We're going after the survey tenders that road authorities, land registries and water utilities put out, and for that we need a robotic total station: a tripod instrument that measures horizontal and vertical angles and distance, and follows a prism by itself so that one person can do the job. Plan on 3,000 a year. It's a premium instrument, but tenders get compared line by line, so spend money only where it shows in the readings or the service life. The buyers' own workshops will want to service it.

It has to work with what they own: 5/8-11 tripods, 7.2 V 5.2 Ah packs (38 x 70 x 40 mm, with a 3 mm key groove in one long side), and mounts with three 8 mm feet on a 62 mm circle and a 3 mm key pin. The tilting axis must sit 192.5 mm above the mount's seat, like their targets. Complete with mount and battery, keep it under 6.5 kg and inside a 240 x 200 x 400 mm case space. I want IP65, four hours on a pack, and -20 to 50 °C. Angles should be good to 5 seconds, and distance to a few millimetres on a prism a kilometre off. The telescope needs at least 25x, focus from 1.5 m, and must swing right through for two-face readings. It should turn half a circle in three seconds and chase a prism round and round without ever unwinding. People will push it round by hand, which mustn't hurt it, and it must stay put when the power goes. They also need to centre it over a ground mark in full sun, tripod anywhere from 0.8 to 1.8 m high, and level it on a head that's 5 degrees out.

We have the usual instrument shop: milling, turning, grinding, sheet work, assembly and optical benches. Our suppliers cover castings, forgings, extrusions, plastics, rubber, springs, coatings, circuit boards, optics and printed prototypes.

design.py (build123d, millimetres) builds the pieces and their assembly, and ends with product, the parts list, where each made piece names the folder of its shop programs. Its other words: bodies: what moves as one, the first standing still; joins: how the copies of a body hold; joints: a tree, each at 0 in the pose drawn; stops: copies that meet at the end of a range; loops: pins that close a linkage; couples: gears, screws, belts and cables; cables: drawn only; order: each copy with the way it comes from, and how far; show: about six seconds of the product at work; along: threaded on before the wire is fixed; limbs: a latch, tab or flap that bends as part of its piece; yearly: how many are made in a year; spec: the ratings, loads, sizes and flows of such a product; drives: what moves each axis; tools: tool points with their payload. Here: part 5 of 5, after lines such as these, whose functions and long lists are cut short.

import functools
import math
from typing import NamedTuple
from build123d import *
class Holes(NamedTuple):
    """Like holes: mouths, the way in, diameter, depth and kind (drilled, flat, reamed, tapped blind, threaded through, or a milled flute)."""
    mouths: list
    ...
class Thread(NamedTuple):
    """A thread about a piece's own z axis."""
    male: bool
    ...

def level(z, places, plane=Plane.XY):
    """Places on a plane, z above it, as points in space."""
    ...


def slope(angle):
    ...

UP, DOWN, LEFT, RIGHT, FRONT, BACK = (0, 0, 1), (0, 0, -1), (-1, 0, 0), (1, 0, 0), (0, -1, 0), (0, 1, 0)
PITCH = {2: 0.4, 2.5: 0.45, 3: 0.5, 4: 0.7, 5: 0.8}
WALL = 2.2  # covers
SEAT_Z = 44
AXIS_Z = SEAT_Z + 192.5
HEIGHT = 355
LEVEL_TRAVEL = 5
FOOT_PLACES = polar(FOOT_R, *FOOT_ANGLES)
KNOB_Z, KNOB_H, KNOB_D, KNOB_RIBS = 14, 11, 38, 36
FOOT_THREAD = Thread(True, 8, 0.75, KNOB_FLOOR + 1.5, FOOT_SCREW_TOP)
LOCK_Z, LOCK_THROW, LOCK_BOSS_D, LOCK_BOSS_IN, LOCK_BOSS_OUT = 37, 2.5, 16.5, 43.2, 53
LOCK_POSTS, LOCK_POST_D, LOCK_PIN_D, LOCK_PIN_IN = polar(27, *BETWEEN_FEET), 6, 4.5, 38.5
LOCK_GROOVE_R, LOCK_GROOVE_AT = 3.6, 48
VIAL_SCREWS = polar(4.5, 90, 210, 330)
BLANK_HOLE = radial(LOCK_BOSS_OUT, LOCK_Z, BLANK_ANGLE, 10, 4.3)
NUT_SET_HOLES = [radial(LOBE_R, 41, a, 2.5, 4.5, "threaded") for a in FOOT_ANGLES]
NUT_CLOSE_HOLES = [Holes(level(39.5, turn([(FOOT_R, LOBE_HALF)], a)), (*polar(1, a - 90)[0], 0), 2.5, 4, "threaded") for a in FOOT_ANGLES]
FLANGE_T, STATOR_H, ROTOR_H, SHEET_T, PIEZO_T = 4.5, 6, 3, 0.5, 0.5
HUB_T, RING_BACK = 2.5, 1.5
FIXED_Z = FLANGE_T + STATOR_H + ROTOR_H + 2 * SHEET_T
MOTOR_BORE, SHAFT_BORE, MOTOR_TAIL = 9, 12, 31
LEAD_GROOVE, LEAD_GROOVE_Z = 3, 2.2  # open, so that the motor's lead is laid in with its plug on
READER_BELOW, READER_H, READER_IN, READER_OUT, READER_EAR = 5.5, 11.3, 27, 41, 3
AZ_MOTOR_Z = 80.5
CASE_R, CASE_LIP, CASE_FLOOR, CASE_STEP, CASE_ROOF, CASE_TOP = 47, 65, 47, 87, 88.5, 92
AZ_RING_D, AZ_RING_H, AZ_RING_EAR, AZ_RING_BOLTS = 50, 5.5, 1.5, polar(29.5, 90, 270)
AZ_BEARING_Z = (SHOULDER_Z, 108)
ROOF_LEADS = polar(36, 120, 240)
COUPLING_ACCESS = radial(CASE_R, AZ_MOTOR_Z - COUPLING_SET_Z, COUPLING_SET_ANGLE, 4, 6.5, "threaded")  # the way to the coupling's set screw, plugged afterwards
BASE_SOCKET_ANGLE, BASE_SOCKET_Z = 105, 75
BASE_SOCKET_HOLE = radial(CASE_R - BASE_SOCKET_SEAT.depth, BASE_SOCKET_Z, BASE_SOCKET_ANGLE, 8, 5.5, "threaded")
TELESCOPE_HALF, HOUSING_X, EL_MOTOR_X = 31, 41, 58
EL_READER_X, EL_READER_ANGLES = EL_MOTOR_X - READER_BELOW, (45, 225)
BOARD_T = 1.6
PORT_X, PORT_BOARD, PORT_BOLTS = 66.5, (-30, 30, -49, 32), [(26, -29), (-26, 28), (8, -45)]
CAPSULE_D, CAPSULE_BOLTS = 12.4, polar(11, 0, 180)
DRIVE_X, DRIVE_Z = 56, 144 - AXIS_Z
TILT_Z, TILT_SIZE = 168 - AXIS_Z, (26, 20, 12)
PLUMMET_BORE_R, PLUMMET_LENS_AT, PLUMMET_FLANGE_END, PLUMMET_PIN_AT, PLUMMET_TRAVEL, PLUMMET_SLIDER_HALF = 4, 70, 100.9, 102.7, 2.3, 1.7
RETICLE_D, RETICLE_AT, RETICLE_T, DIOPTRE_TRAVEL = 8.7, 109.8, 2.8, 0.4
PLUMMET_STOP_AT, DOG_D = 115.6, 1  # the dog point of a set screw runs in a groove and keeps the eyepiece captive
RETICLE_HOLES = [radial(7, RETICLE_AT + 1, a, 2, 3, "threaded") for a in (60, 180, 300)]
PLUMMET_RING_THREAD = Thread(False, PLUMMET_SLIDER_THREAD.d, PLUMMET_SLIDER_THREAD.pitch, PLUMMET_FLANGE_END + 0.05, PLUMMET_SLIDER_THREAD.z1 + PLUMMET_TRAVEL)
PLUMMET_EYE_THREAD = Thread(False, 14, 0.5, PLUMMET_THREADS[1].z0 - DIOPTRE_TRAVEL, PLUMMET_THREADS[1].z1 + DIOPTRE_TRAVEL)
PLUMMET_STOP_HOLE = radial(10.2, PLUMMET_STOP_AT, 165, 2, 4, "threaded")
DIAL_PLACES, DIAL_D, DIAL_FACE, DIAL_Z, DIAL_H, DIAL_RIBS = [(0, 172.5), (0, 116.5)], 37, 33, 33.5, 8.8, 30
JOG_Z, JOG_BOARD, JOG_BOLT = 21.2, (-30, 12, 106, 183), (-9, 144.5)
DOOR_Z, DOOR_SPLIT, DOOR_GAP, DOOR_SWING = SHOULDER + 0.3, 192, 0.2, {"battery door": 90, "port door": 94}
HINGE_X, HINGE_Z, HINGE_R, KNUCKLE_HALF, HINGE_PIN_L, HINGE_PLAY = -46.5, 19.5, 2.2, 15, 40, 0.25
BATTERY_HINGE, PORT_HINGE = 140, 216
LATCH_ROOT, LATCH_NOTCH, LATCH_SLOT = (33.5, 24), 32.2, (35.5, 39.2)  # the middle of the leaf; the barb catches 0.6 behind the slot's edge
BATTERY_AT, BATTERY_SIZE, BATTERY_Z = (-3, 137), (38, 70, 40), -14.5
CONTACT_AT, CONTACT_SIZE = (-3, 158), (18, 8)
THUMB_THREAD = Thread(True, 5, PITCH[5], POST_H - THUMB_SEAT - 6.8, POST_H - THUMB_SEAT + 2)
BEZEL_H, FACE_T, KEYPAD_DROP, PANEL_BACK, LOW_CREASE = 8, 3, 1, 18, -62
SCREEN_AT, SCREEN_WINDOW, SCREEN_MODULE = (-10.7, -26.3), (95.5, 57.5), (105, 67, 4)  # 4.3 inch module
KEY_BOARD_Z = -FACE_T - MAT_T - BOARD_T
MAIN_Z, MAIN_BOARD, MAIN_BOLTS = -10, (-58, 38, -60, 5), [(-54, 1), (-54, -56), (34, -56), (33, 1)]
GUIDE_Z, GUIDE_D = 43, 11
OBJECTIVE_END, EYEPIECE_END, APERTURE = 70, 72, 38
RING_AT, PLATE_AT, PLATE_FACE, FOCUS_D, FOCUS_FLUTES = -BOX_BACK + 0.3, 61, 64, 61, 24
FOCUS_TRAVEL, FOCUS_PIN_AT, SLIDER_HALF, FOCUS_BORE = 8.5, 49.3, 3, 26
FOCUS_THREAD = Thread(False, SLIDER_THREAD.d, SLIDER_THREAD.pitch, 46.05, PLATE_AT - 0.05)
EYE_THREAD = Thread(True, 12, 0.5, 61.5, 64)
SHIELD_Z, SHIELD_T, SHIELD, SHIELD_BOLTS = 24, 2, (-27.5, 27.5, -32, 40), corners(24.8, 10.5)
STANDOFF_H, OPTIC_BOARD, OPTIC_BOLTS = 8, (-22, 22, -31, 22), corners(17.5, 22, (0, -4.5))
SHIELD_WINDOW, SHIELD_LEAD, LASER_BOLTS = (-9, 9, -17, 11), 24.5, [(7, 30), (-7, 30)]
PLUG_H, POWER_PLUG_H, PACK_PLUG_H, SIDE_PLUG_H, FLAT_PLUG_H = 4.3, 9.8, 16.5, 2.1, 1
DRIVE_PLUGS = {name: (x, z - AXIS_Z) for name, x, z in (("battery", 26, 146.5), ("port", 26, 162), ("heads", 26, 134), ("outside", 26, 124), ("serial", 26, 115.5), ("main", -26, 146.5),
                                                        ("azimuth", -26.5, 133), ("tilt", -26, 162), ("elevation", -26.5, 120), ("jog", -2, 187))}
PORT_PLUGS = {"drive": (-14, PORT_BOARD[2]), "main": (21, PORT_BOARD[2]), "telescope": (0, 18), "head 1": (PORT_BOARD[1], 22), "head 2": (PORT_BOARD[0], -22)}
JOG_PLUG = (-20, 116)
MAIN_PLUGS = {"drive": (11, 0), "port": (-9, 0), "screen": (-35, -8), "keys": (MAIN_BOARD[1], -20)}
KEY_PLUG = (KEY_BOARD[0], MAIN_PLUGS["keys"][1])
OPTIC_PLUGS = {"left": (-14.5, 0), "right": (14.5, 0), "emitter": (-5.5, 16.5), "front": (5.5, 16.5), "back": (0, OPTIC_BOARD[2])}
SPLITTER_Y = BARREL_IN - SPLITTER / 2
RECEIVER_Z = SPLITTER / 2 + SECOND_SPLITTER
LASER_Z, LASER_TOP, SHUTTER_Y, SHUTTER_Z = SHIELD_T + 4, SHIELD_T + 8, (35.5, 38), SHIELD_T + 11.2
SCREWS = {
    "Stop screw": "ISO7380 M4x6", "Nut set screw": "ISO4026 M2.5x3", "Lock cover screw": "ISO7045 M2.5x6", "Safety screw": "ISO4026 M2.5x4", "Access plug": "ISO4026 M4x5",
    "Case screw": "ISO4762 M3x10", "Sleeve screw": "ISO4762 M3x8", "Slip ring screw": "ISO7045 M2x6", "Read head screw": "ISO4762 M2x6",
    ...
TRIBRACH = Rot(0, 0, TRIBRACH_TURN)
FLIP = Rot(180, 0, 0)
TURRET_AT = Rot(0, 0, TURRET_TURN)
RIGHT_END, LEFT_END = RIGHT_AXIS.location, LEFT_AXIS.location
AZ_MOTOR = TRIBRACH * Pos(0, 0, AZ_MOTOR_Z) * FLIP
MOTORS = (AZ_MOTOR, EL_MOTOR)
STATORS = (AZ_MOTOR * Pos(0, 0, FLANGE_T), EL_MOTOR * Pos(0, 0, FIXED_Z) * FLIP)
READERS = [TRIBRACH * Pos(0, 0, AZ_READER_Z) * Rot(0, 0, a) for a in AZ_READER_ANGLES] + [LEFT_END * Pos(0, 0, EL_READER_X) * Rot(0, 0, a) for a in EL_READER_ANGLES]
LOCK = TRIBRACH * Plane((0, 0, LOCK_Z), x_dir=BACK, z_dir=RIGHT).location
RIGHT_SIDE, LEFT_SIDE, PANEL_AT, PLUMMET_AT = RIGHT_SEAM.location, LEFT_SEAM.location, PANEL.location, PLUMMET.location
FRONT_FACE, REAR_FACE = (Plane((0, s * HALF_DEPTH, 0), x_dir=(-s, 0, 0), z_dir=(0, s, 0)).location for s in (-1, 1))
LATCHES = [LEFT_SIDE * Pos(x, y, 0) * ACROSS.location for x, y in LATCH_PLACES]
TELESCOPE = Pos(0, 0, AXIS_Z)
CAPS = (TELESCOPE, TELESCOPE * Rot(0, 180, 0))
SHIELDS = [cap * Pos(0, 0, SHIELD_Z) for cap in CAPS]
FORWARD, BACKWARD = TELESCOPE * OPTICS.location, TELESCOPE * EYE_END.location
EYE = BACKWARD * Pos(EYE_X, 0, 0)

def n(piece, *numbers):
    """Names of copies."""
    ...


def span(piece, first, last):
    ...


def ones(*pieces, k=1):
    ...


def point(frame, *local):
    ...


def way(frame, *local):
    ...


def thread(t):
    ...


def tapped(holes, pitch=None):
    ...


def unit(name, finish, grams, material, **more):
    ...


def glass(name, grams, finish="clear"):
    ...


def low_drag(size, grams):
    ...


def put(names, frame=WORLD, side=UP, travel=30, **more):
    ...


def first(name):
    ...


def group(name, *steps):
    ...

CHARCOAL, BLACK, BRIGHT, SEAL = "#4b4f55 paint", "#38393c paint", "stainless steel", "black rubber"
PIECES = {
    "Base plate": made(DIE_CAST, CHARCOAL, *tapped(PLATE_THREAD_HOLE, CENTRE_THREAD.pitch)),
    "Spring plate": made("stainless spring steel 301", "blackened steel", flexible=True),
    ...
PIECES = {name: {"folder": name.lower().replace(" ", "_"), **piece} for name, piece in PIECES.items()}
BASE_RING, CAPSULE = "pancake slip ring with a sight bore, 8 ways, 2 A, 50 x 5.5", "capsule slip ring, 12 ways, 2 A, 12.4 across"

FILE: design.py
RING_MOTOR = "frameless ultrasonic ring motor, 60 across, two phases, 130 V 40 kHz, 0.5 N m, stall 1 N m"
DIAL_ENCODER, ANGULAR_BEARING = "rotary encoder EC11, 20 pulses, sealed, 6 mm flatted shaft", "angular contact ball bearing 71804 AC P4, 20 x 32 x 7, universally matched"
PIECES.update({
    **{name: {"bought": size, "finish": BRIGHT} for name, size in SCREWS.items()},
    "Plug screw": {"bought": SCREWS["Plug screw"], "finish": BRIGHT, "grams": 0.5, "material": "stainless steel", "threads": [thread(Thread(True, 3, PITCH[3], 0, -4))]},
    **{name: {"bought": SCREWS[name], "finish": "blackened steel"} for name in ("Plate screw", "Sight screw", "Nut set screw")},
    "Stop washer": {"bought": "ISO7089 M4"},
    "Face washer": {"bought": "ISO7089 M3"},
    "Lock washer": unit("wave spring washer 6.4 x 12 x 0.2, greased, free height 1.5, 40 N at 0.7", BRIGHT, 0.15, "spring steel"),
    "Level screw": unit("capstan screw M2.5 x 10", BRIGHT, 0.7, "stainless steel", threads=[thread(Thread(True, 2.5, PITCH[2.5], 0, -10))]),
    "Foot ball": {"bought": "BALL 6"},
    "Vee pin": {"bought": "ISO2338 3x6"},
    "Key pin": {"bought": "ISO2338 3x8"},
    "Plate pin": {"bought": "ISO2338 2x5"},
    **{name: {"bought": "ISO2338 2x6"} for name in ("Tilt sensor pin", "Plummet pin")},
    "Cell plunger": unit("press-in spring plunger with ball, 3 x 4, 3.5 N", BRIGHT, 0.15, "stainless steel"),
    "Dioptre stop screw": unit("set screw with dog point ISO 4028, M2 x 3", BRIGHT, 0.05, "stainless steel", threads=[thread(Thread(True, 2, PITCH[2], 0, -2.4))]),
    "Link ball": {"bought": "BALL 4"},
    "Link pin": {"bought": "ISO2338 4x5"},
    "Hinge pin": unit("grooved pin ISO 8745, 2 x 40", BRIGHT, 1, "stainless steel"),
    "Focus pin": {"bought": "ISO2338 2x8"},
    "Insert": {"bought": "INSERT M2x4"},
    "Standoff": {"bought": "STANDOFF M2.5x8"},
    **{name: {"bought": f"ORING {bore}x1"} for name, bore in (  # drawn as they sit, a little stretched
        ("Case seal", 88), ("Housing seal", 44), ("Barrel seal", 45), ("Tube seal", 33), ("Eyepiece seal", 22), ("Plummet ring seal", 18), ("Dioptre seal", 12), ("Lock seal", 8),
        ("Cover screw seal", 2.5))},
    "Azimuth seal": low_drag("84.4 x 88.4 x 2.4", 1),
    "Trunnion seal": low_drag("37.2 x 40.2 x 2", 0.3),
    "Focus seal": low_drag("45.4 x 48.2 x 1.6", 0.3),
    "Plate seal": low_drag("for a face, 45.8 x 49.8 x 1.1", 0.3),
    "Motor bearing outer": {"bought": "BEARING 6802"},
    "Motor bearing inner": {"bought": "BEARING 6802"},
    **{f"{axis} bearing {which}": unit(ANGULAR_BEARING, "steel", grams, "steel") for axis in ("Azimuth", "Trunnion") for which, grams in (("outer", 12), ("inner", 6))},
    "Bearing shim": unit("precision shim 20 x 23.5 x 0.4, from a set in steps of 0.02", "steel", 0.4, "steel"),
    "Wave spring": unit("nested wave spring 15 x 18, free length 3.6, 180 N at 3", "steel", 1.2, "spring steel"),
    "Stator": unit(RING_MOTOR, "bronze", 66, "phosphor bronze"),
    "Piezo ring": unit(RING_MOTOR, "#d8d4c4 plastic", 4.2, "ceramic"),
    "Rotor disc": unit(RING_MOTOR, "aluminium", 14, "aluminium"),
    "Lining": unit(RING_MOTOR, "#6b5a48 plastic", 0.9, "plastic"),
    "Plummet sleeve": unit("silicone tubing 12 x 16, 34 long", "#38393c rubber", 3.4, "silicone"),
    "Code disc": glass("absolute encoder disc, chrome on glass, 66 x 43 x 1.5", 7.4, "#6f8f84 glass"),
    "Read head": unit("reflective absolute encoder read head, LED and line sensor, 5 V", "black plastic", 6, "plastic"),
    "Base slip ring stator": unit(BASE_RING, "black plastic", 16, "plastic", threads=tapped(Holes(level(AZ_RING_EAR, AZ_RING_BOLTS), UP, 2, AZ_RING_H - AZ_RING_EAR))),
    "Base slip ring rotor": unit(BASE_RING, "brass", 5, "plastic"),
    "Telescope slip ring stator": unit(CAPSULE, "black plastic", 7, "plastic", threads=tapped(Holes(level(PORT_X, CAPSULE_BOLTS), DOWN, 2, 4))),
    "Telescope slip ring rotor": unit(CAPSULE, "brass", 4, "plastic"),
    "Base socket": unit("six-pin round socket for an angled plug, power and RS-232, 12 V 2 A, M8, with its sealing ring and a 2 A resettable fuse", "nickel", 5, "brass", threads=[thread(Thread(True, 8, 0.75, 0, -9))]),
    "Circular level": unit("circular level 10'/2 mm in a metal cell", "#2c3a48 glass", 7, "brass", threads=tapped(Holes(level(1, VIAL_SCREWS), UP, 2.5, 5))),
    "Tilt sensor": unit("two-axis liquid tilt sensor, 6 minutes of arc, 5 V", "aluminium", 22, "aluminium"),
    "Dial encoder": unit(DIAL_ENCODER, "steel", 3, "zinc", threads=[thread(Thread(True, 7, 0.75, DIAL_FACE - WALL, DIAL_FACE + 2.6))]),
    "Dial encoder shaft": unit(DIAL_ENCODER, "aluminium", 1, "aluminium"),
    "Dial nut": unit("panel nut M7 x 0.75", "nickel", 0.8, "brass", threads=[thread(Thread(False, 7, 0.75, 0, 2))]),
    "Battery": unit("lithium-ion battery pack 7.2 V 5.2 Ah with protection circuit and thermistor", "black plastic", 195, "plastic"),
    "Battery contacts": unit("three-pole spring contact block, 5 A", "black plastic", 2, "plastic"),
    "Touch screen": unit("4.3 inch 800 x 480 LCD with touch panel, 3.3 V, backlight 19 V 40 mA, 60 mm tail", "#d5dde4 plastic", 62, "plastic"),
    "Guide light": unit("guide light, red and green LEDs behind a lens, 20 mA", "black plastic", 3, "plastic"),
    "Laser": unit("690 nm laser diode, 2.3 V, threshold 35 mA, 70 mA at most, with monitor diode, lens and fold mirror, diverging from 90 mm, class 3R, 75 MHz", "brass", 9, "brass"),
    "Tracking laser": unit("850 nm infrared laser module with diffuser, lens and fold mirror, 1.5 degree beam, class 1, 3.3 V", "brass", 9, "brass"),
    "Reference shutter": unit("shutter and graded attenuator module with fibre pick-off, two coils of 100 ohm", "black plastic", 3, "plastic"),
    "Range receiver": unit("avalanche photodiode receiver with bias supply, 100 MHz preamplifier, lens, 690 nm filter and fibre port, 5 V", "steel", 3, "steel"),
    "Tracking camera": unit("CMOS tracking camera module with lens and 850 nm band-pass filter, 3.3 V", "black plastic", 3, "plastic"),
    "Objective": glass("achromatic objective, focal length 90, 42 across, 38 clear", 52, "#1d4a44 glass"),
    "Beam window": glass("plane window 36 x 2 with cemented knife-edge mirror prism", 5.4),
    "Beam splitters": glass("dichroic beam splitter cubes 18 and 10, cemented", 17),
    "Focus lens": glass("focusing lens, focal length -31, 18 across", 2.2),
    "Erecting prism": glass("Porro erecting prism with reticle", 2.6),
    "Ocular": glass("ocular lens group, focal length 8.5, 8 across", 0.8, "#5a1c3a glass"),
    "Plummet window": glass("plane window 10 x 1.5", 0.3),
    "Plummet prism": glass("Amici roof prism, 90 degrees, in a round mount 6 x 8", 0.6),
    "Plummet objective": glass("achromat, focal length 42, 7.5 across", 0.4),
    "Plummet lens": glass("focusing lens, focal length 25, 6 across", 0.1),
    "Plummet reticle": glass("reticle in a brass rim, 8.7 x 2.8, marked on its inner face", 0.6),
    "Plummet ocular": glass("ocular for 3x, focal length 9.3, 8 across", 0.4),
    "Sight lens": glass("collimator lens with aiming mark, 3.8 across", 0.1),
})


def motor_output(k):
    """What turns with motor k's shaft, whichever way it is stacked."""
    return ones("Coupling ring", "Coupling set screw", "Motor shaft", "Motor bearing inner", "Wave spring", "Motor nut", k=k) + span("Motor screw", 3 * k - 2, 3 * k)


def motor_reaction(k):
    """What stands still round motor k's shaft."""
    return ones("Fixed disc", "Motor bearing outer", "Link tab", "Link holder", "Link spring", "Link ball", "Link pin", "Link set screw", k=k) + n("Tab screw", 2 * k - 1, 2 * k) + n("Holder screw", 2 * k - 1, 2 * k)


def toothed(k):
    return ones("Stator", "Piezo ring", k=k) + span("Stator screw", 3 * k - 2, 3 * k)


def lined(k):
    return ones("Lining", "Rotor disc", "Clutch sheet", k=k)


FEET = (1, 2, 3)
BODIES = {
    "base plate": ones("Base plate", "Spring plate", "Centre disc", "Centre nut") + span("Vee pin", 1, 6),
    **{f"foot screw {k}": ones("Foot screw", "Foot ball", "Foot knob", "Stop washer", "Stop screw", k=k) for k in FEET},
    "base": ones("Tribrach body", "Circular level", "Blanking cap", "Lock cover", "Safety screw", "Lower case", "Plummet window", "Base slip ring stator", "Upper case", "Case seal", "Base socket", "Bearing sleeve",
                 "Key pin", "Azimuth seal", "Access plug") + n("Azimuth bearing outer", 1, 2) + span("Nut set screw", 1, 6)
    + [c for k in FEET for c in ones("Foot nut", "Foot cap", "Level screw", "Lock washer", "Lock cover screw", "Instrument foot", "Case screw", k=k)]
    + n("Slip ring screw", 1, 2) + span("Sleeve screw", 1, 4) + n("Read head", 1, 2) + span("Read head screw", 1, 4) + motor_reaction(1) + lined(1),
    "lock knob": ones("Lock shaft", "Lock seal", "Lock knob"),
    "lock plate": n("Lock plate"),
    "alidade": ones("Yoke", "Azimuth shaft", "Azimuth spacer", "Code disc", "Base slip ring rotor", "Floor gasket", "Floor plate", "Prism turret", "Plummet prism", "Plummet tube", "Plummet sleeve", "Plummet objective",
                    "Plummet reticle", "Plummet collar", "Plummet holder", "Plummet clamp screw", "Dioptre seal", "Telescope slip ring stator",
                    "Tilt sensor", "Drive board", "Port board", "Right gasket", "Right cover", "Jog board", "Jog board screw", "Trigger", "Left gasket", "Left cover", "Battery contacts", "Battery gasket",
                    "Port gasket", "Rear cover", "Panel housing", "Main board", "Key board", "Key mat", "Panel gasket", "Bezel", "Touch screen", "Handle")
    + [c for k in (1, 2) for c in ones("Azimuth bearing inner", "Housing seal", "Tilt sensor pin", "Plummet ring seal", "Plummet holder screw", k=k)] + span("Reticle screw", 1, 3)
    + [c for k in (1, 2) for c in ones("Plug screw", "Turret screw", "Bearing housing", "Trunnion bearing outer", "Capsule screw", "Tilt sensor screw", "Dial encoder", "Dial nut", "Hinge pin", "Catch cap", "Face gasket", "Handle post", "Thumb screw", k=k)]
    + span("Deck screw", 1, 3) + span("Floor screw", 1, 4) + span("Housing screw", 1, 8) + span("Board screw", 1, 7) + span("Cover screw", 1, 12) + span("Cover screw seal", 1, 12) + span("Face screw", 1, 8) + span("Face washer", 1, 12) + span("Insert", 1, 6)
    + span("Panel board screw", 1, 8) + span("Bezel screw", 1, 6) + n("Read head", 3, 4) + span("Read head screw", 5, 8) + motor_output(1) + toothed(1) + motor_reaction(2) + toothed(2),
    "telescope": ones("Telescope body", "Objective barrel", "Beam window", "Objective", "Lens retainer", "Objective bezel", "Beam splitters", "Range receiver", "Tracking camera", "Focus tube",
                      "Eyepiece plate", "Erecting prism", "Tracker board", "Ranging board", "Laser", "Upper cap", "Lower cap", "Guide light", "Telescope slip ring rotor", "Bearing spacer",
                      "Barrel seal", "Tube seal", "Focus seal", "Plate seal", "Eyepiece collar", "Tracking laser", "Reference shutter", "Encoder hub")
    + [c for k in (1, 2) for c in ones("Trunnion", "Trunnion seal", "Bearing shim", "Trunnion bearing inner", "Plate pin", "Plate screw", "Shield plate", "Cap gasket", "Sight", "Sight lens", k=k)]
    + [c for name in ("Trunnion screw", "Shield screw", "Standoff", "Optics board screw", "Cap screw") for c in span(name, 1, 8)] + span("Tube set screw", 1, 4) + span("Sight screw", 1, 4)
    + span("Laser screw", 1, 4) + n("Code disc", 2) + n("Coupling set screw", 3) + motor_output(2) + lined(2),
    "focus ring": n("Focus ring"),
    "focus lens": ones("Focus cell", "Focus lens", "Focus slider", "Focus pin") + n("Cell plunger", 1, 2),
    "eyepiece": ones("Eyepiece", "Eyepiece seal", "Ocular"),
    "plummet focus": n("Plummet ring"),
    "plummet lens": ones("Plummet cell", "Plummet lens", "Plummet slider", "Plummet pin"),
    "plummet eyepiece": ones("Plummet eyepiece", "Dioptre stop screw", "Plummet ocular"),
    "upper dial": ones("Jog dial", "Dial encoder shaft"),
    "lower dial": ones("Jog dial", "Dial encoder shaft", k=2),
    "battery": n("Battery"),
    "battery door": ones("Battery door", "Latch") + n("Latch screw", 1, 2),
    "port door": n("Port door") + n("Latch", 2) + n("Latch screw", 3, 4),
}

JOINS = [
    *([f"Foot knob-{k}", f"Foot screw-{k}", "press"] for k in FEET),
    *([f"Foot ball-{k}", f"Foot screw-{k}", "press"] for k in FEET),
    *([f"Vee pin-{k}", "Base plate-1", "glue"] for k in range(1, 7)),
    *([f"{a}-{k}", f"{b}-1", "press"] for k in (1, 2) for a, b in (
        ("Azimuth bearing outer", "Bearing sleeve"), ("Azimuth bearing inner", "Azimuth shaft"), ("Tilt sensor pin", "Yoke"), ("Plate pin", "Focus tube"), ("Cell plunger", "Focus cell"))),
    *([f"Foot cap-{k}", "Tribrach body-1", "press"] for k in FEET),
    *([f"Insert-{k}", "Panel housing-1", "press"] for k in range(1, 7)),
    *([f"Standoff-{k}", f"Shield plate-{1 + (k > 4)}", "press"] for k in range(1, 9)),
    *([f"{a}-{k}", f"{b}-{k}", how] for k in (1, 2) for a, b, how in (
        ("Piezo ring", "Stator", "glue"), ("Lining", "Rotor disc", "glue"), ("Clutch sheet", "Rotor disc", "glue"), ("Motor bearing outer", "Fixed disc", "press"), ("Trunnion bearing outer", "Bearing housing", "press"),
        ("Trunnion bearing inner", "Trunnion", "press"), ("Jog dial", "Dial encoder shaft", "press"), ("Sight lens", "Sight", "glue"))),
    *([f"{a}-{k}", f"{b}-1", how] for k in (1, 2) for a, b, how in (("Hinge pin", "Left cover", "press"), ("Catch cap", "Left cover", "glue"), ("Dial encoder", "Jog board", "solder"))),
    *([f"{a}-1", f"{b}-1", how] for a, b, how in (
        ("Blanking cap", "Tribrach body", "press"), ("Lock knob", "Lock shaft", "press"), ("Plummet window", "Lower case", "glue"), ("Key pin", "Lower case", "press"),
        ("Code disc", "Azimuth shaft", "glue"), ("Base slip ring rotor", "Motor shaft", "press"), ("Plummet prism", "Prism turret", "glue"), ("Plummet objective", "Plummet tube", "glue"),
        ("Plummet ocular", "Plummet eyepiece", "glue"), ("Battery contacts", "Left cover", "glue"), ("Battery gasket", "Left cover", "glue"), ("Port gasket", "Left cover", "glue"),
        ("Touch screen", "Bezel", "glue"), ("Beam window", "Objective barrel", "glue"), ("Beam splitters", "Objective barrel", "glue"), ("Range receiver", "Beam splitters", "glue"),
        ("Tracking camera", "Beam splitters", "glue"), ("Objective bezel", "Telescope body", "glue"), ("Focus lens", "Focus cell", "glue"), ("Focus pin", "Focus slider", "press"),
        ("Focus pin", "Focus cell", "press"), ("Erecting prism", "Eyepiece plate", "glue"), ("Ocular", "Eyepiece", "glue"), ("Guide light", "Upper cap", "glue"),
        ("Objective", "Objective barrel", "glue"), ("Eyepiece collar", "Eyepiece plate", "glue"), ("Reference shutter", "Laser", "glue"), ("Plummet lens", "Plummet cell", "glue"),
        ("Plummet pin", "Plummet slider", "press"), ("Plummet pin", "Plummet cell", "press"), ("Plummet holder", "Plummet tube", "clamp"),
        ("Objective barrel", "Telescope body", "press"), ("Focus tube", "Telescope body", "press"))),
    ["Code disc-2", "Encoder hub-1", "glue"],
    ["Telescope slip ring rotor-1", "Trunnion-2", "glue"],
]

FOOT_TURN = 360 * LEVEL_TRAVEL / FOOT_THREAD.pitch
FOCUS_TURN = 360 * FOCUS_TRAVEL / FOCUS_THREAD.pitch
PLUMMET_TURN = 360 * PLUMMET_TRAVEL / PLUMMET_RING_THREAD.pitch
DIOPTRE_TURN = 360 * DIOPTRE_TRAVEL / EYE_THREAD.pitch
LATCH_LIFT = 6


def hinge(name, on, moves, frame, **more):
    return {"name": name, "type": "hinge", "on": on, "moves": moves, "at": point(frame, 0, 0, 0), "axis": way(frame, *UP), **more}


JOINTS = [
    hinge("foot screw 1", "base plate", "foot screw 1", TRIBRACH * Pos(*FOOT_PLACES[0], KNOB_Z), range=[-FOOT_TURN, FOOT_TURN]),
    *(hinge(f"foot screw {k}", "base plate", f"foot screw {k}", TRIBRACH * Pos(*FOOT_PLACES[k - 1], KNOB_Z)) for k in (2, 3)),
    {"name": "levelling", "type": "slide", "on": "base plate", "moves": "base", "at": [0, 0, SEAT_Z], "axis": UP, "range": [-LEVEL_TRAVEL, LEVEL_TRAVEL]},
    hinge("lock", "base", "lock knob", LOCK * Pos(0, 0, LOCK_GROOVE_AT) * FLIP, range=[0, 180], holds_by=ones("Lock seal", "Tribrach body")),
    {"name": "lock plate", "type": "slide", "on": "base", "moves": "lock plate", "at": [0, 0, LOCK_Z], "axis": way(TRIBRACH, *BACK), "range": [0, 2 * LOCK_THROW]},
    hinge("azimuth", "base", "alidade", Pos(0, 0, AZ_BEARING_Z[1])),
    hinge("elevation", "alidade", "telescope", TELESCOPE * Rot(0, 90, 0)),
    hinge("focus", "telescope", "focus ring", BACKWARD * Pos(0, 0, FOCUS_PIN_AT) * FLIP, range=[0, FOCUS_TURN], holds_by=ones("Focus seal", "Focus ring")),
    {"name": "focus lens", "type": "slide", "on": "telescope", "moves": "focus lens", "at": point(BACKWARD, 0, 0, FOCUS_PIN_AT), "axis": FRONT, "range": [0, FOCUS_TRAVEL]},
    {**hinge("dioptre", "telescope", "eyepiece", EYE * Pos(0, 0, PLATE_FACE), range=[-DIOPTRE_TURN, DIOPTRE_TURN], holds_by=ones("Eyepiece seal", "Eyepiece collar")), "type": "screw", "pitch": EYE_THREAD.pitch},
    hinge("plummet focus", "alidade", "plummet focus", PLUMMET_AT * Pos(0, 0, PLUMMET_PIN_AT) * FLIP, range=[0, PLUMMET_TURN], holds_by=ones("Plummet ring seal", "Plummet ring")),
    {"name": "plummet lens", "type": "slide", "on": "alidade", "moves": "plummet lens", "at": point(PLUMMET_AT, 0, 0, PLUMMET_PIN_AT), "axis": way(PLUMMET_AT, *UP), "range": [0, PLUMMET_TRAVEL]},
    {**hinge("plummet dioptre", "alidade", "plummet eyepiece", PLUMMET_AT * Pos(0, 0, PLUMMET_STOP_AT), range=[-DIOPTRE_TURN, DIOPTRE_TURN], holds_by=ones("Dioptre seal", "Plummet eyepiece")),
     "type": "screw", "pitch": PLUMMET_EYE_THREAD.pitch},
    *(hinge(name, "alidade", name, RIGHT_SIDE * Pos(*place, DIAL_FACE)) for name, place in zip(("upper dial", "lower dial"), DIAL_PLACES)),
    *(hinge(name, "alidade", name, LEFT_SIDE * Pos(HINGE_X, y, HINGE_Z) * Rot(90, 0, 0), range=[0, DOOR_SWING[name]], after={f"{name} latch": LATCH_LIFT}, holds_by="hand")
      for name, y in (("battery door", BATTERY_HINGE), ("port door", PORT_HINGE))),
    {"name": "battery", "type": "slide", "on": "alidade", "moves": "battery", "at": point(LEFT_SIDE, *BATTERY_AT, BATTERY_Z), "axis": way(LEFT_SIDE, *UP), "range": [0, BATTERY_SIZE[2]], "comes_out": True,
     "after": {"battery door latch": LATCH_LIFT, "battery door": DOOR_SWING["battery door"]}},
]


def motor_steps(k):
    """A motor is stacked on its shaft, from the flange to the nut."""
    frame = MOTORS[k - 1]
    ring_on = [put(names, STATORS[k - 1]) for names in (ones("Stator", "Piezo ring", "Lining", "Rotor disc", k=k), span("Stator screw", 3 * k - 2, 3 * k), f"Clutch sheet-{k}")]
    return [
        group(f"fixed disc {k}", first(f"Fixed disc-{k}"), put(ones("Motor bearing outer", "Motor bearing inner", k=k), frame, travel=10), put(f"Link tab-{k}", frame, travel=10),
              put(n("Tab screw", 2 * k - 1, 2 * k), frame, travel=10), *(ring_on if k == 2 else [])),
        group(f"motor {k}", first(f"Motor shaft-{k}"), *(ring_on if k == 1 else []), put(f"@fixed disc {k}", frame), put(f"Wave spring-{k}", frame), put(f"Motor nut-{k}", frame)),
        group(f"link {k}", first(f"Link holder-{k}"), put(f"Link spring-{k}", frame, BACK), put(f"Link ball-{k}", frame, BACK)),
    ]


def mount_motor(k):
    frame = MOTORS[k - 1]
    return [put(f"@motor {k}", frame, travel=40), put(span("Motor screw", 3 * k - 2, 3 * k), frame), put(f"@link {k}", frame, travel=15), put(n("Holder screw", 2 * k - 1, 2 * k), frame, travel=15),
            put(f"Link pin-{k}", frame, BACK, 15), put(f"Link set screw-{k}", frame, BACK, 10)]


def outward(frame, holes):
    return dict(frame=frame, side=tuple(-v for v in holes.way))


def cap_steps(k, board_name):
    frame, last = CAPS[k - 1], 4 * k
    return [put(f"@shield {k}", frame), put(span("Shield screw", last - 3, last), frame), put(board_name, frame), put(span("Optics board screw", last - 3, last), frame),
            put(f"Cap gasket-{k}", frame), put(f"@cap {k}", frame), put(span("Cap screw", last - 3, last), frame)]


def sight_steps(k):
    return [put(f"Sight-{k}", CAPS[k - 1], travel=10), put(n("Sight screw", 2 * k - 1, 2 * k), CAPS[k - 1], travel=15), put(f"Sight lens-{k}", side=FRONT, travel=10)]


ORDER = [
    first("Base plate-1"), put(span("Vee pin", 1, 6)),
    *(step for k in FEET for step in (group(f"foot screw {k}", first(f"Foot screw-{k}"), put(f"Foot ball-{k}", side=DOWN)), put(f"@foot screw {k}"))),
    put("Spring plate-1", travel=45), put("Centre disc-1"), put("Centre nut-1"), put(n("Foot knob", *FEET), travel=40),
    *motor_steps(1),
    group("azimuth shaft", first("Azimuth shaft-1"), put("Code disc-1", side=DOWN, travel=40)),
    group("bearing sleeve", first("Bearing sleeve-1"), put(ones("Azimuth bearing outer", "Azimuth bearing inner"), side=DOWN), put("Azimuth spacer-1"),
          put(ones("Azimuth bearing outer", "Azimuth bearing inner", k=2))),
    group("lower case", first("Lower case-1"), put(ones("Plummet window", "Key pin"), side=DOWN), put(n("Instrument foot", *FEET), side=DOWN)),
    # The shaft is pressed in with the lower inner ring backed: the spacer carries that force, and no ball does.
    # The slip ring goes on the motor's shaft and is plugged to the read heads and the socket before the lower case, which carries no lead, shuts the base.
    group("fixed base", first("Upper case-1"), put("Azimuth seal-1"), put("Base socket-1", **outward(TRIBRACH, BASE_SOCKET_HOLE)), put("@bearing sleeve"), put(span("Sleeve screw", 1, 4)),
          put(n("Read head", 1, 2)), put(span("Read head screw", 1, 4)), put("@azimuth shaft", travel=45), put("Coupling ring-1", side=DOWN, travel=35),
          put("Coupling set screw-1", travel=45, **outward(TRIBRACH, COUPLING_ACCESS)), put("Access plug-1", **outward(TRIBRACH, COUPLING_ACCESS)),
          *mount_motor(1), put(ones("Base slip ring stator", "Base slip ring rotor"), side=DOWN), put("Case seal-1", side=DOWN), put("@lower case", side=DOWN),
          put(n("Case screw", *FEET) + n("Slip ring screw", 1, 2), side=DOWN)),
    group("lock shaft", first("Lock shaft-1"), put("Lock seal-1", LOCK)),
    group("levelling head", first("Tribrach body-1"), put(n("Foot nut", *FEET), side=DOWN), *(put(f"Nut set screw-{k}", travel=10, **outward(TRIBRACH, hole)) for k, hole in enumerate(NUT_SET_HOLES + NUT_CLOSE_HOLES, 1)),
          put("Circular level-1"), put(n("Level screw", *FEET), side=DOWN), put("Blanking cap-1", **outward(TRIBRACH, BLANK_HOLE)), put("@fixed base"), put(n("Lock washer", *FEET), side=DOWN),
          {"put": ["Lock plate-1"], "path": [point(TRIBRACH, 0, 2 * LOCK_THROW, 0), [0, 0, -20]]}, put("@lock shaft", LOCK), put("Safety screw-1", side=DOWN), put("Lock knob-1", LOCK),
          put("Lock cover-1", side=DOWN), put(n("Lock cover screw", *FEET), side=DOWN)),
    put("@levelling head"), put(n("Stop washer", *FEET)), put(n("Stop screw", *FEET)), put(n("Foot cap", *FEET)),
    put("Yoke-1", travel=45), put(span("Deck screw", 1, 3), travel=45), put("Prism turret-1", travel=45), put(n("Turret screw", 1, 2), travel=45), put("Plummet prism-1"),
    put("Floor gasket-1"), put("Floor plate-1"), put(span("Floor screw", 1, 4)), put(n("Plug screw", 1, 2), side=FRONT),
    group("barrel", first("Objective barrel-1"), put("Beam window-1", FORWARD, travel=40), put("Objective-1", FORWARD), put("Lens retainer-1", FORWARD), put("Beam splitters-1", FORWARD, DOWN),
          put("Barrel seal-1", FORWARD, DOWN, 65)),
    group("focus cell", first("Focus cell-1"), put("Focus lens-1", BACKWARD, travel=45), put(n("Cell plunger", 1, 2), side=RIGHT, travel=10)),
    group("focus tube", first("Focus tube-1"), put("Tube seal-1", BACKWARD, DOWN), put("Focus seal-1", BACKWARD), put("@focus cell", BACKWARD, travel=55), put("Focus slider-1", BACKWARD),
          put("Focus pin-1", side=RIGHT), put(n("Plate pin", 1, 2), BACKWARD)),
    group("eyepiece", first("Eyepiece-1"), put("Eyepiece seal-1", BACKWARD), put("Ocular-1", BACKWARD)),
    group("eyepiece plate", first("Eyepiece plate-1"), put(ones("Erecting prism", "Plate seal"), BACKWARD, DOWN), put("@eyepiece", BACKWARD), put("Eyepiece collar-1", BACKWARD)),
    group("shield 1", first("Shield plate-1"), put(span("Standoff", 1, 4), CAPS[0], DOWN), put("Tracking laser-1", CAPS[0]), put(n("Laser screw", 1, 2), CAPS[0])),
    group("shield 2", first("Shield plate-2"), put(span("Standoff", 5, 8), CAPS[1], DOWN), put("Laser-1", CAPS[1]), put(n("Laser screw", 3, 4), CAPS[1]), put("Reference shutter-1", CAPS[1])),
    group("cap 1", first("Upper cap-1"), put("Guide light-1", FORWARD), *sight_steps(1)),
    group("cap 2", first("Lower cap-1"), *sight_steps(2)),
    group("telescope", first("Telescope body-1"), put("@barrel", FORWARD, travel=65), put("@focus tube", BACKWARD, travel=40), put(n("Tube set screw", 1, 2)), put(n("Tube set screw", 3, 4), side=DOWN),
          put("Tracking camera-1"), put("Range receiver-1"), put("Objective bezel-1", FORWARD), put("Focus ring-1", BACKWARD), put("@eyepiece plate", BACKWARD), put(n("Plate screw", 1, 2), BACKWARD),
          *cap_steps(2, "Ranging board-1")),
    put("@telescope", travel=115),

    *(step for k, end in ((1, RIGHT_END), (2, LEFT_END)) for step in (
        group(f"trunnion {k}", first(f"Trunnion-{k}"), put(f"Trunnion seal-{k}", end)),
        put(f"@trunnion {k}", end, travel=55), put(span("Trunnion screw", 4 * k - 3, 4 * k), end, travel=55), put(f"Bearing shim-{k}", end, travel=55),
        group(f"housing {k}", first(f"Bearing housing-{k}"), put(ones("Trunnion bearing outer", "Trunnion bearing inner", k=k), end), put(f"Housing seal-{k}", end, DOWN)),
        put(f"@housing {k}", end, travel=55), put(span("Housing screw", 4 * k - 3, 4 * k), end, travel=50))),
    put("Bearing spacer-1", RIGHT_END, travel=45), put("Coupling ring-2", RIGHT_END, travel=35), put("Coupling set screw-2", travel=40), *motor_steps(2), *mount_motor(2),
    put(n("Tilt sensor pin", 1, 2), RIGHT_END, travel=45), put("Tilt sensor-1", RIGHT_END, travel=45), put(n("Tilt sensor screw", 1, 2), RIGHT_END, travel=45), put("Drive board-1", RIGHT_END), put(span("Board screw", 1, 4), RIGHT_END),
    group("encoder hub", first("Encoder hub-1"), put("Code disc-2", LEFT_END)),
    put(n("Read head", 3, 4), LEFT_END), put(span("Read head screw", 5, 8), LEFT_END), put("@encoder hub", LEFT_END), put("Coupling set screw-3", travel=40),
    put(ones("Telescope slip ring stator", "Telescope slip ring rotor"), LEFT_END), put("Port board-1", LEFT_END), put(span("Board screw", 5, 7) + n("Capsule screw", 1, 2), LEFT_END),
    # The telescope's top stays open until the slip ring's lead has come through the trunnion.
    *cap_steps(1, "Tracker board-1"),
    group("jog board", first("Jog board-1"), put(ones("Dial encoder", "Dial encoder shaft"), RIGHT_SIDE), put(ones("Dial encoder", "Dial encoder shaft", k=2), RIGHT_SIDE)),
    group("right cover", first("Right cover-1"), put("Trigger-1", RIGHT_SIDE, DOWN, 40), put("@jog board", RIGHT_SIDE, DOWN, 45), put("Jog board screw-1", RIGHT_SIDE, DOWN),
          put(n("Dial nut", 1, 2), RIGHT_SIDE), put(n("Jog dial", 1, 2), RIGHT_SIDE)),
    put(["Right gasket-1", *span("Cover screw seal", 1, 6)], RIGHT_SIDE), put("@right cover", RIGHT_SIDE), put(span("Cover screw", 1, 6), RIGHT_SIDE, travel=40),
    group("plummet cell", first("Plummet cell-1"), put("Plummet lens-1", PLUMMET_AT)),
    group("plummet", first("Plummet tube-1"), put("Plummet sleeve-1", PLUMMET_AT, DOWN, 100), put("Plummet objective-1", PLUMMET_AT, travel=55), put("@plummet cell", PLUMMET_AT),
          put("Plummet ring seal-1", PLUMMET_AT), put("Plummet slider-1", PLUMMET_AT), put("Plummet pin-1")),
    # The holder's screws are drawn up last, with the tube home in the turret.
    put("Plummet holder-1", LEFT_END), put(n("Plummet holder screw", 1, 2), PLUMMET_AT), put("@plummet", PLUMMET_AT, travel=100), put("Plummet clamp screw-1", PLUMMET_AT, BACK),
    group("left cover", first("Left cover-1"), put(["Battery contacts-1", *n("Catch cap", 1, 2)], LEFT_SIDE, DOWN), put(ones("Battery gasket", "Port gasket"), LEFT_SIDE)),
    put(["Left gasket-1", *span("Cover screw seal", 7, 12)], LEFT_SIDE), put("@left cover", LEFT_SIDE, travel=40), put(span("Cover screw", 7, 12), LEFT_SIDE), put("Battery-1", LEFT_SIDE, travel=45),
    *(step for k, door in ((1, "Battery door"), (2, "Port door")) for step in (
        group(door.lower(), first(f"{door}-1"), put(f"Latch-{k}", LEFT_SIDE, DOWN), put(n("Latch screw", 2 * k - 1, 2 * k), LEFT_SIDE, DOWN)),
        put(f"@{door.lower()}", LEFT_SIDE), put(f"Hinge pin-{k}", LEFT_SIDE, (0, 2 * k - 3, 0), 35))),
    group("plummet collar", first("Plummet collar-1"), put("Plummet ring seal-2", PLUMMET_AT, DOWN)),
    put("Plummet ring-1", PLUMMET_AT), put("@plummet collar", PLUMMET_AT), put("Plummet reticle-1", PLUMMET_AT),
    *(put(f"Reticle screw-{k}", travel=10, **outward(PLUMMET_AT, hole)) for k, hole in enumerate(RETICLE_HOLES, 1)),
    *(put(name, PLUMMET_AT) for name in ones("Dioptre seal", "Plummet eyepiece", "Plummet ocular")),
    put("Dioptre stop screw-1", travel=10, **outward(PLUMMET_AT, PLUMMET_STOP_HOLE)),
    put("Face gasket-2", REAR_FACE), put(span("Face washer", 5, 8), REAR_FACE), put("Rear cover-1", REAR_FACE), put(span("Face screw", 5, 8), REAR_FACE),
    group("panel housing", first("Panel housing-1"), put(span("Insert", 1, 6), PANEL_AT)),
    put("Face gasket-1", FRONT_FACE), put(span("Face washer", 1, 4), FRONT_FACE), put("@panel housing", FRONT_FACE),
    put(span("Face washer", 9, 12), PANEL_AT, travel=50), put(span("Face screw", 1, 4), FRONT_FACE, travel=50),
    put(ones("Main board", "Key board"), PANEL_AT), put(span("Panel board screw", 1, 8), PANEL_AT), put("Key mat-1", PANEL_AT), put("Panel gasket-1", PANEL_AT),
    group("bezel", first("Bezel-1"), put("Touch screen-1", PANEL_AT, DOWN)),
    put("@bezel", PANEL_AT), put(span("Bezel screw", 1, 6), PANEL_AT),
    put(n("Handle post", 1, 2)), put("Handle-1"), *({"put": [f"Thumb screw-{k}"], "path": [[0, 0, 0.3 - THUMB_THREAD.z0], [0, -45, 0]]} for k in (1, 2)),
]


def cable(body, d, *course, finish="black rubber"):
    """A lead that runs straight from corner to corner of its course, and round each corner at three diameters and a little."""
    course = [Vector(*p) for p in course]
    runs = [(b - a).normalized() for a, b in zip(course, course[1:])]
    through = [(course[0], runs[0])]
    for corner, into, out in zip(course[1:], runs, runs[1:]):
        back = 3.2 * d * slope(into.get_angle(out) / 2)
        through += [(corner - into * back, into), (corner + out * back, out)]
    through.append((course[-1], runs[-1]))
    return {"d": d, "finish": finish, "through": [[body, [round(v, 2) for v in at], [round(v, 3) for v in along]] for at, along in through]}


def on(frame, *course):
    return [point(frame, *p) for p in course]


def from_drive(plug, pin=0.0, height=PLUG_H):
    """Out of a plug on the drive board, over its edge and back behind it."""
    x, y = DRIVE_PLUGS[plug][0], DRIVE_PLUGS[plug][1] + pin
    edge, top = math.copysign(39.5, x), DRIVE_X + BOARD_T + height
    return on(RIGHT_END, (x, y, top), (x, y, top + 7), (edge, y, top + 7), (edge, y, BEHIND))


def to_port(plug):
    """Out of the tunnel, up behind the battery well, past the plummet holder's post, and into the port board's lower edge."""
    x, y = PORT_PLUGS[plug]
    out = PORT_X + BOARD_T + SIDE_PLUG_H
    return on(LEFT_END, (min(x, 14), TUNNEL_LANE - AXIS_Z, 43), (x, y - 8, 43), (x, y - 8, out), (x, y, out))


def from_main(plug):
    """Out of the main board and through the yoke's front window."""
    x, y = MAIN_PLUGS[plug]
    return on(PANEL_AT, (x, y, MAIN_Z - BOARD_T - PLUG_H), (x, y, -22)) + [(x, -30, 132.5)]


def down_shaft(x, y, *below):
    """Past the turret's flat into the hollow azimuth shaft, clear of the plummet's sight line; below: radius and height of the points further down."""
    return on(TURRET_AT, (x, y, TUNNEL_LANE - 3), (x, y, 104), *((*tuple(Vector(x, y).normalized() * r)[:2], z) for r, z in below))


def to_optics(shield, plug, side, lane=0.0):
    """Through the notch of a shield plate and over onto its board."""
    x, y = OPTIC_PLUGS[plug]
    return on(shield, (side * SHIELD_LEAD, lane, 19), (x, y, 19), (x, y, OPTIC_PLUG_Z))


def to_emitter(shield):
    return on(shield, (-2, 25.6, LASER_TOP), (-2, 25.6, 19), (*OPTIC_PLUGS["emitter"], 19), (*OPTIC_PLUGS["emitter"], OPTIC_PLUG_Z))


TUNNEL_LANE, OPTIC_PLUG_Z, RING_LEAD_Z = 149, STANDOFF_H + BOARD_T + PLUG_H, CASE_FLOOR + 2.7
PIEZO_LEAD_R, PIEZO_Z, FLAT = 28.6, RING_BACK - PIEZO_T, "#d08a2c plastic"
BEHIND, LEAD_Z, MOTOR_END = 47.5, LEAD_GROOVE_Z / 2, AZ_MOTOR_Z - MOTOR_TAIL
OVER_PORT, UNDER_MAIN, TAIL_Z = PORT_X + BOARD_T + FLAT_PLUG_H, MAIN_Z - BOARD_T - FLAT_PLUG_H, -FACE_T - SCREEN_MODULE[2] - 0.15

# Supply: the pack, 7.2 V, behind a 5 A fuse, or the base socket, 12 V, behind its own fuse and the base slip ring; a diode for each on the drive board.
#   The pack's middle contact is its thermistor, which the controller reads through the white lead.
#   The trigger is also the power key: it opens the main transistor, which the controller then holds, and lets go when the key is held or the pack is low.
#   Off, nothing draws. On: VBAT, 0.9 A at 7.2 V, and 3.3 A while both motors slew at full torque (1.9 A at 12 V).
#   Each board steps VBAT down to its own 3.3 V, and to 5 V where a sensor or socket needs it. The drive, port, main, ranging and tracker boards talk on one RS-485 pair.
# Azimuth and elevation motors: VBAT stepped up to 30 V, 0.5 A for both. Each phase has a DRV8871 (3.6 A, limited to 1.9 A; 0.7 A used, 1.1 A at the peak), a 1:2 transformer
#   and a 1.8 mH choke in series with the ceramic's 10 nF -> a sine of 130 V at 40 kHz, which the controller reads back and holds. Leads "azimuth" and "elevation", on plugs for 250 V.
#   No brake and no stop button: switched off, the motors' friction holds the axes.
# Azimuth read heads: 5 V and a serial line each, to 5 V tolerant pins on the drive board. Elevation read heads: the same, by flat leads to the port board.
# Tilt sensor, jog dials and trigger: drive board. Keys, radio, touch screen and its 19 V backlight: main board. USB sockets: port board, with a lead to the main board.
# Tracking laser, camera and guide light: tracker board, fed through the telescope slip ring. Laser (5 V, 55 mA), shutter and range receiver: ranging board, fed from the tracker board.
#   A fibre takes the shutter's reference light to the receiver, so that each reading is set against the same laser, diode and amplifier.
CABLES = [
    *(cable("alidade", 1.5, *from_drive("battery", 2 * pin, PACK_PLUG_H), (BEHIND, 22, 143 + pin), (-48, 22, 143 + pin), (-48, 3 * pin - CONTACT_AT[0], 140 + pin),
            point(LEFT_SIDE, CONTACT_AT[0] - 3 * pin, CONTACT_AT[1] - 6, BATTERY_Z - 4), finish=finish) for pin, finish in ((-2, "red rubber"), (0, "white rubber"), (2, "black rubber"))),
    cable("alidade", 2, *from_drive("port"), (BEHIND, 27, 156), (BEHIND, 14, TUNNEL_LANE), *to_port("drive")),
    cable("alidade", 2, *from_drive("main"), (BEHIND, -22, 146.5), (30, -22, 143), (MAIN_PLUGS["drive"][0], -20, 136), *from_main("drive")[::-1]),
    cable("alidade", 2, *from_main("port"), (-9, -14, TUNNEL_LANE), *to_port("main")),
    cable("alidade", 1.5, *from_drive("tilt"), (BEHIND, -TILT_SIZE[0] / 2, 162)),
    *(cable("alidade", 1.5, *on(RIGHT_END * Pos(pin, 0, 0), *((*DRIVE_PLUGS["jog"], z) for z in (DRIVE_X + BOARD_T + PLUG_H, 75))),
            *on(RIGHT_SIDE * Pos(0, pin, 0), (*JOG_PLUG, 8), (*JOG_PLUG, JOG_Z - PLUG_H))) for pin in (2, -2)),
    cable("alidade", 1, *on(RIGHT_END, *((*DRIVE_PLUGS["elevation"], z) for z in (DRIVE_X + BOARD_T + POWER_PLUG_H, 76)), (-18, -22.2, 76), (-18, -22.2, EL_MOTOR_X + FIXED_Z - PIEZO_Z)), finish="white rubber"),
    cable("alidade", 1, *from_drive("azimuth", height=POWER_PLUG_H), (BEHIND, -10, 133), (25, -4, TUNNEL_LANE - 3), *down_shaft(4.3, -2.2),
          *on(AZ_MOTOR, (3.6, 2.2, -15), (0, 2.7, -6), (0, 2.7, LEAD_Z), (0, PIEZO_LEAD_R, LEAD_Z), (0, PIEZO_LEAD_R, FLANGE_T + PIEZO_Z)), finish="white rubber"),
    cable("alidade", 2, *from_drive("outside"), (BEHIND, 24, 128), (BEHIND, 3, 133), (25, 3, TUNNEL_LANE - 3), *down_shaft(4.7, 0, (3.3, 90), (3.3, MOTOR_END)), finish="red rubber"),
    cable("alidade", 1.8, *from_drive("heads"), (BEHIND, 11, 137), (25, 9, TUNNEL_LANE - 3), *down_shaft(4.45, 2.2, (3.4, 90), (3.4, MOTOR_END))),
    cable("alidade", 1, *from_drive("serial"), (BEHIND + 2, 32, 125), (BEHIND + 1, 27, 135.3)),
    *(cable("alidade", 0.3, *on(LEFT_END, (x - 2 * side, y, EL_READER_X + READER_H), (x - 2 * side, y, PORT_X - 1.3), (x + 2 * side, y, PORT_X - 1.3), (x + 2 * side, y, OVER_PORT), (x, y, OVER_PORT)), finish=FLAT)
      for (x, y), side in ((PORT_PLUGS["head 1"], 1), (PORT_PLUGS["head 2"], -1))),
    cable("alidade", 1.5, *on(LEFT_END, (0, CAPSULE_D / 2, PORT_X + 7), (0, 9, PORT_X + 7), (0, 15, PORT_X + BOARD_T + SIDE_PLUG_H), (*PORT_PLUGS["telescope"], PORT_X + BOARD_T + SIDE_PLUG_H))),
    # The screen's tail lies folded over the main board, and is plugged into the board's upper face with the bezel held 40 clear.
    cable("alidade", 0.3, *on(PANEL_AT, *((MAIN_PLUGS["screen"][0], y, z) for y, z in ((6.7, TAIL_Z), (-30, TAIL_Z), (-30, TAIL_Z - 2), (MAIN_PLUGS["screen"][1], TAIL_Z - 2)))), finish=FLAT),
    cable("alidade", 0.3, *on(PANEL_AT, (*KEY_PLUG, KEY_BOARD_Z - FLAT_PLUG_H), (44, KEY_PLUG[1], KEY_BOARD_Z - FLAT_PLUG_H), (40.5, KEY_PLUG[1], UNDER_MAIN), (*MAIN_PLUGS["keys"], UNDER_MAIN)), finish=FLAT),
    *(cable("base", 1.5, *on(head, (31.2, 0, 0), (31.2, 0, -8), (31.2, 18 * side, -8)), *on(TRIBRACH, (*hole, RING_LEAD_Z), (*(v * AZ_RING_D / 2 / 36 for v in hole), RING_LEAD_Z)))
      for head, hole, side in zip(READERS, ROOF_LEADS, (1, -1))),
    cable("base", 1.5, *on(TRIBRACH * Rot(0, 0, BASE_SOCKET_ANGLE), (CASE_R - 9.5, 0, BASE_SOCKET_Z), (32.5, 0, BASE_SOCKET_Z), (32.5, 0, RING_LEAD_Z), (AZ_RING_D / 2, 0, RING_LEAD_Z)), finish="red rubber"),
    cable("telescope", 1.5, *on(TELESCOPE, (-51, -1.2, 0), (-SHIELD_LEAD, -1.2, 0)), *to_optics(SHIELDS[0], "left", -1, -1.2)),
    cable("telescope", 1.5, *to_optics(SHIELDS[0], "right", 1, -1.2)[::-1], *to_optics(SHIELDS[1], "left", -1, -1.2)),
    cable("telescope", 1.2, *on(TELESCOPE, (-4.5, SPLITTER_Y, RECEIVER_Z + 2.5), (-SHIELD_LEAD, 1.2, RECEIVER_Z + 2.5)), *to_optics(SHIELDS[1], "right", 1, 1.2), finish="grey rubber"),
    cable("telescope", 0.9, *on(SHIELDS[1], (-3.5, 31, SHUTTER_Z), (-SHIELD_LEAD, 31, SHUTTER_Z), (-SHIELD_LEAD, 1.4, SHUTTER_Z)),
          *on(TELESCOPE, (SHIELD_LEAD, 1.4, RECEIVER_Z + 2.5), (4.5, SPLITTER_Y, RECEIVER_Z + 2.5)), finish="yellow rubber"),
    cable("telescope", 0.3, *on(SHIELDS[0], (0, -9, -5.2), (0, -9, 4), (0, -33, 4), (0, -33, STANDOFF_H + BOARD_T + FLAT_PLUG_H), (*OPTIC_PLUGS["back"], STANDOFF_H + BOARD_T + FLAT_PLUG_H)), finish=FLAT),
    cable("telescope", 1.5, *on(SHIELDS[0], (0, 36, GUIDE_Z - SHIELD_Z), (*OPTIC_PLUGS["front"], GUIDE_Z - SHIELD_Z), (*OPTIC_PLUGS["front"], OPTIC_PLUG_Z))),
    *(cable("telescope", 1.2, *to_emitter(shield)) for shield in SHIELDS),
    cable("telescope", 1.2, *on(SHIELDS[1], (2, 30, 2 * SHUTTER_Z - LASER_TOP), (2, 30, 21), (*OPTIC_PLUGS["front"], 21), (*OPTIC_PLUGS["front"], OPTIC_PLUG_Z))),
]

product = {
    "name": "Robotic total station",
    "yearly": 3000,
    "pieces": PIECES,
    "bodies": BODIES,
    "joins": JOINS,
    "joints": JOINTS,
    "couples": [
        {"follows": "levelling", "drive": "foot screw 1", "ratio": -FOOT_THREAD.pitch / 360, "between": ones("Foot nut", "Foot screw")},
        *({"follows": f"foot screw {k}", "drive": "levelling", "ratio": -360 / FOOT_THREAD.pitch, "between": ones("Foot screw", "Foot nut", k=k)} for k in (2, 3)),
        {"follows": "focus lens", "drive": "focus", "ratio": FOCUS_THREAD.pitch / 360, "between": ones("Focus slider", "Focus ring")},
        {"follows": "plummet lens", "drive": "plummet focus", "ratio": PLUMMET_RING_THREAD.pitch / 360, "between": ones("Plummet slider", "Plummet ring")},
    ],
    "loops": [{"type": "slot", "between": ["lock plate", "lock knob"], "at": point(LOCK, -LOCK_THROW, 0, LOCK_PIN_IN + 1.5), "axis": way(LOCK, *UP), "along": UP}],
    "limbs": [{"name": f"{door} latch", "of": f"Latch-{k}", "box": [[LATCH_NOTCH + 0.4, 11, -10], [47, 28, 10]], "at": point(LATCHES[k - 1], *LATCH_ROOT, 0), "axis": way(LATCHES[k - 1], *UP),
               "range": [0, LATCH_LIFT]} for k, door in ((1, "battery door"), (2, "port door"))],
    "stops": [
        {"joint": "levelling", "at": -LEVEL_TRAVEL, "between": ones("Foot nut", "Foot knob")},
        {"joint": "levelling", "at": LEVEL_TRAVEL, "between": ones("Foot nut", "Stop washer")},
        *({"joint": "lock", "at": at, "between": ones("Lock shaft", "Lock cover")} for at in (0, 180)),
        *({"joint": "focus lens", "at": at, "between": ones("Focus pin", "Focus tube")} for at in (0, FOCUS_TRAVEL)),
        *({"joint": "plummet lens", "at": at, "between": ones("Plummet pin", "Plummet tube")} for at in (0, PLUMMET_TRAVEL)),
        {"joint": "dioptre", "at": -DIOPTRE_TURN, "between": ones("Eyepiece", "Eyepiece plate")},
        {"joint": "dioptre", "at": DIOPTRE_TURN, "between": ones("Eyepiece", "Eyepiece collar")},
        {"joint": "plummet dioptre", "at": -DIOPTRE_TURN, "between": ones("Plummet eyepiece", "Plummet tube")},
        {"joint": "plummet dioptre", "at": DIOPTRE_TURN, "between": ones("Dioptre stop screw", "Plummet tube")},
        *({"joint": door, "at": at, "between": ones(door.capitalize(), "Left cover")} for door, at in DOOR_SWING.items()),
        {"joint": "battery", "at": 0, "between": ones("Battery", "Left cover")},
    ],
    # The wave spring's 180 N, set by the motor nut, gives 1.0 N m on the lining (radius 27.5, friction 0.2); the clutch sheet (radius 23) slips first, at 0.83.
    # To break away from rest (friction 0.3 at the lips), elevation needs 0.20 N m: 0.08 unbalance, 0.08 seals, 0.04 bearings and speeding up.
    # Azimuth needs 0.33: 0.18 seal, 0.03 bearings and slip ring, 0.12 speeding up. The focus ring's two lips drag with 0.04 N m.
    "drives": [
        {"joint": "azimuth", "by": ones("Rotor disc", "Stator"), "rated": 0.5, "peak": 0.8, "speed": 85, "brake": True},
        {"joint": "elevation", "by": ones("Stator", "Rotor disc", k=2), "rated": 0.5, "peak": 0.8, "speed": 85, "brake": True},
    ],
    # It carries nothing; the tool point is where the sight line leaves it.
    "tools": [{"on": "Objective-1", "at": [0, OBJECTIVE_END, AXIS_Z], "payload_kg": 0}],
    "cables": CABLES,
    "order": ORDER,
    "show": [
        {"move": {"azimuth": -70, "elevation": 25}, "seconds": 1},
        {"move": {"focus": FOCUS_TURN}, "seconds": 0.6},
        {"light": True, "seconds": 0.4},
        {"move": {"azimuth": -45, "elevation": 10}, "seconds": 1.6, "steady": True},
        {"move": {"azimuth": 135, "elevation": 170}, "seconds": 2.2},
        {"move": {"azimuth": 0, "elevation": 0, "focus": 0}, "seconds": 2},
    ],
    "spec": {"grams": 5700, "size": [212, 172, HEIGHT], "volts": 7.2, "watts": 9, "ip": 65, "run_hours": 4, "mates": [["Centre nut-1", "5/8-11"]]},
}
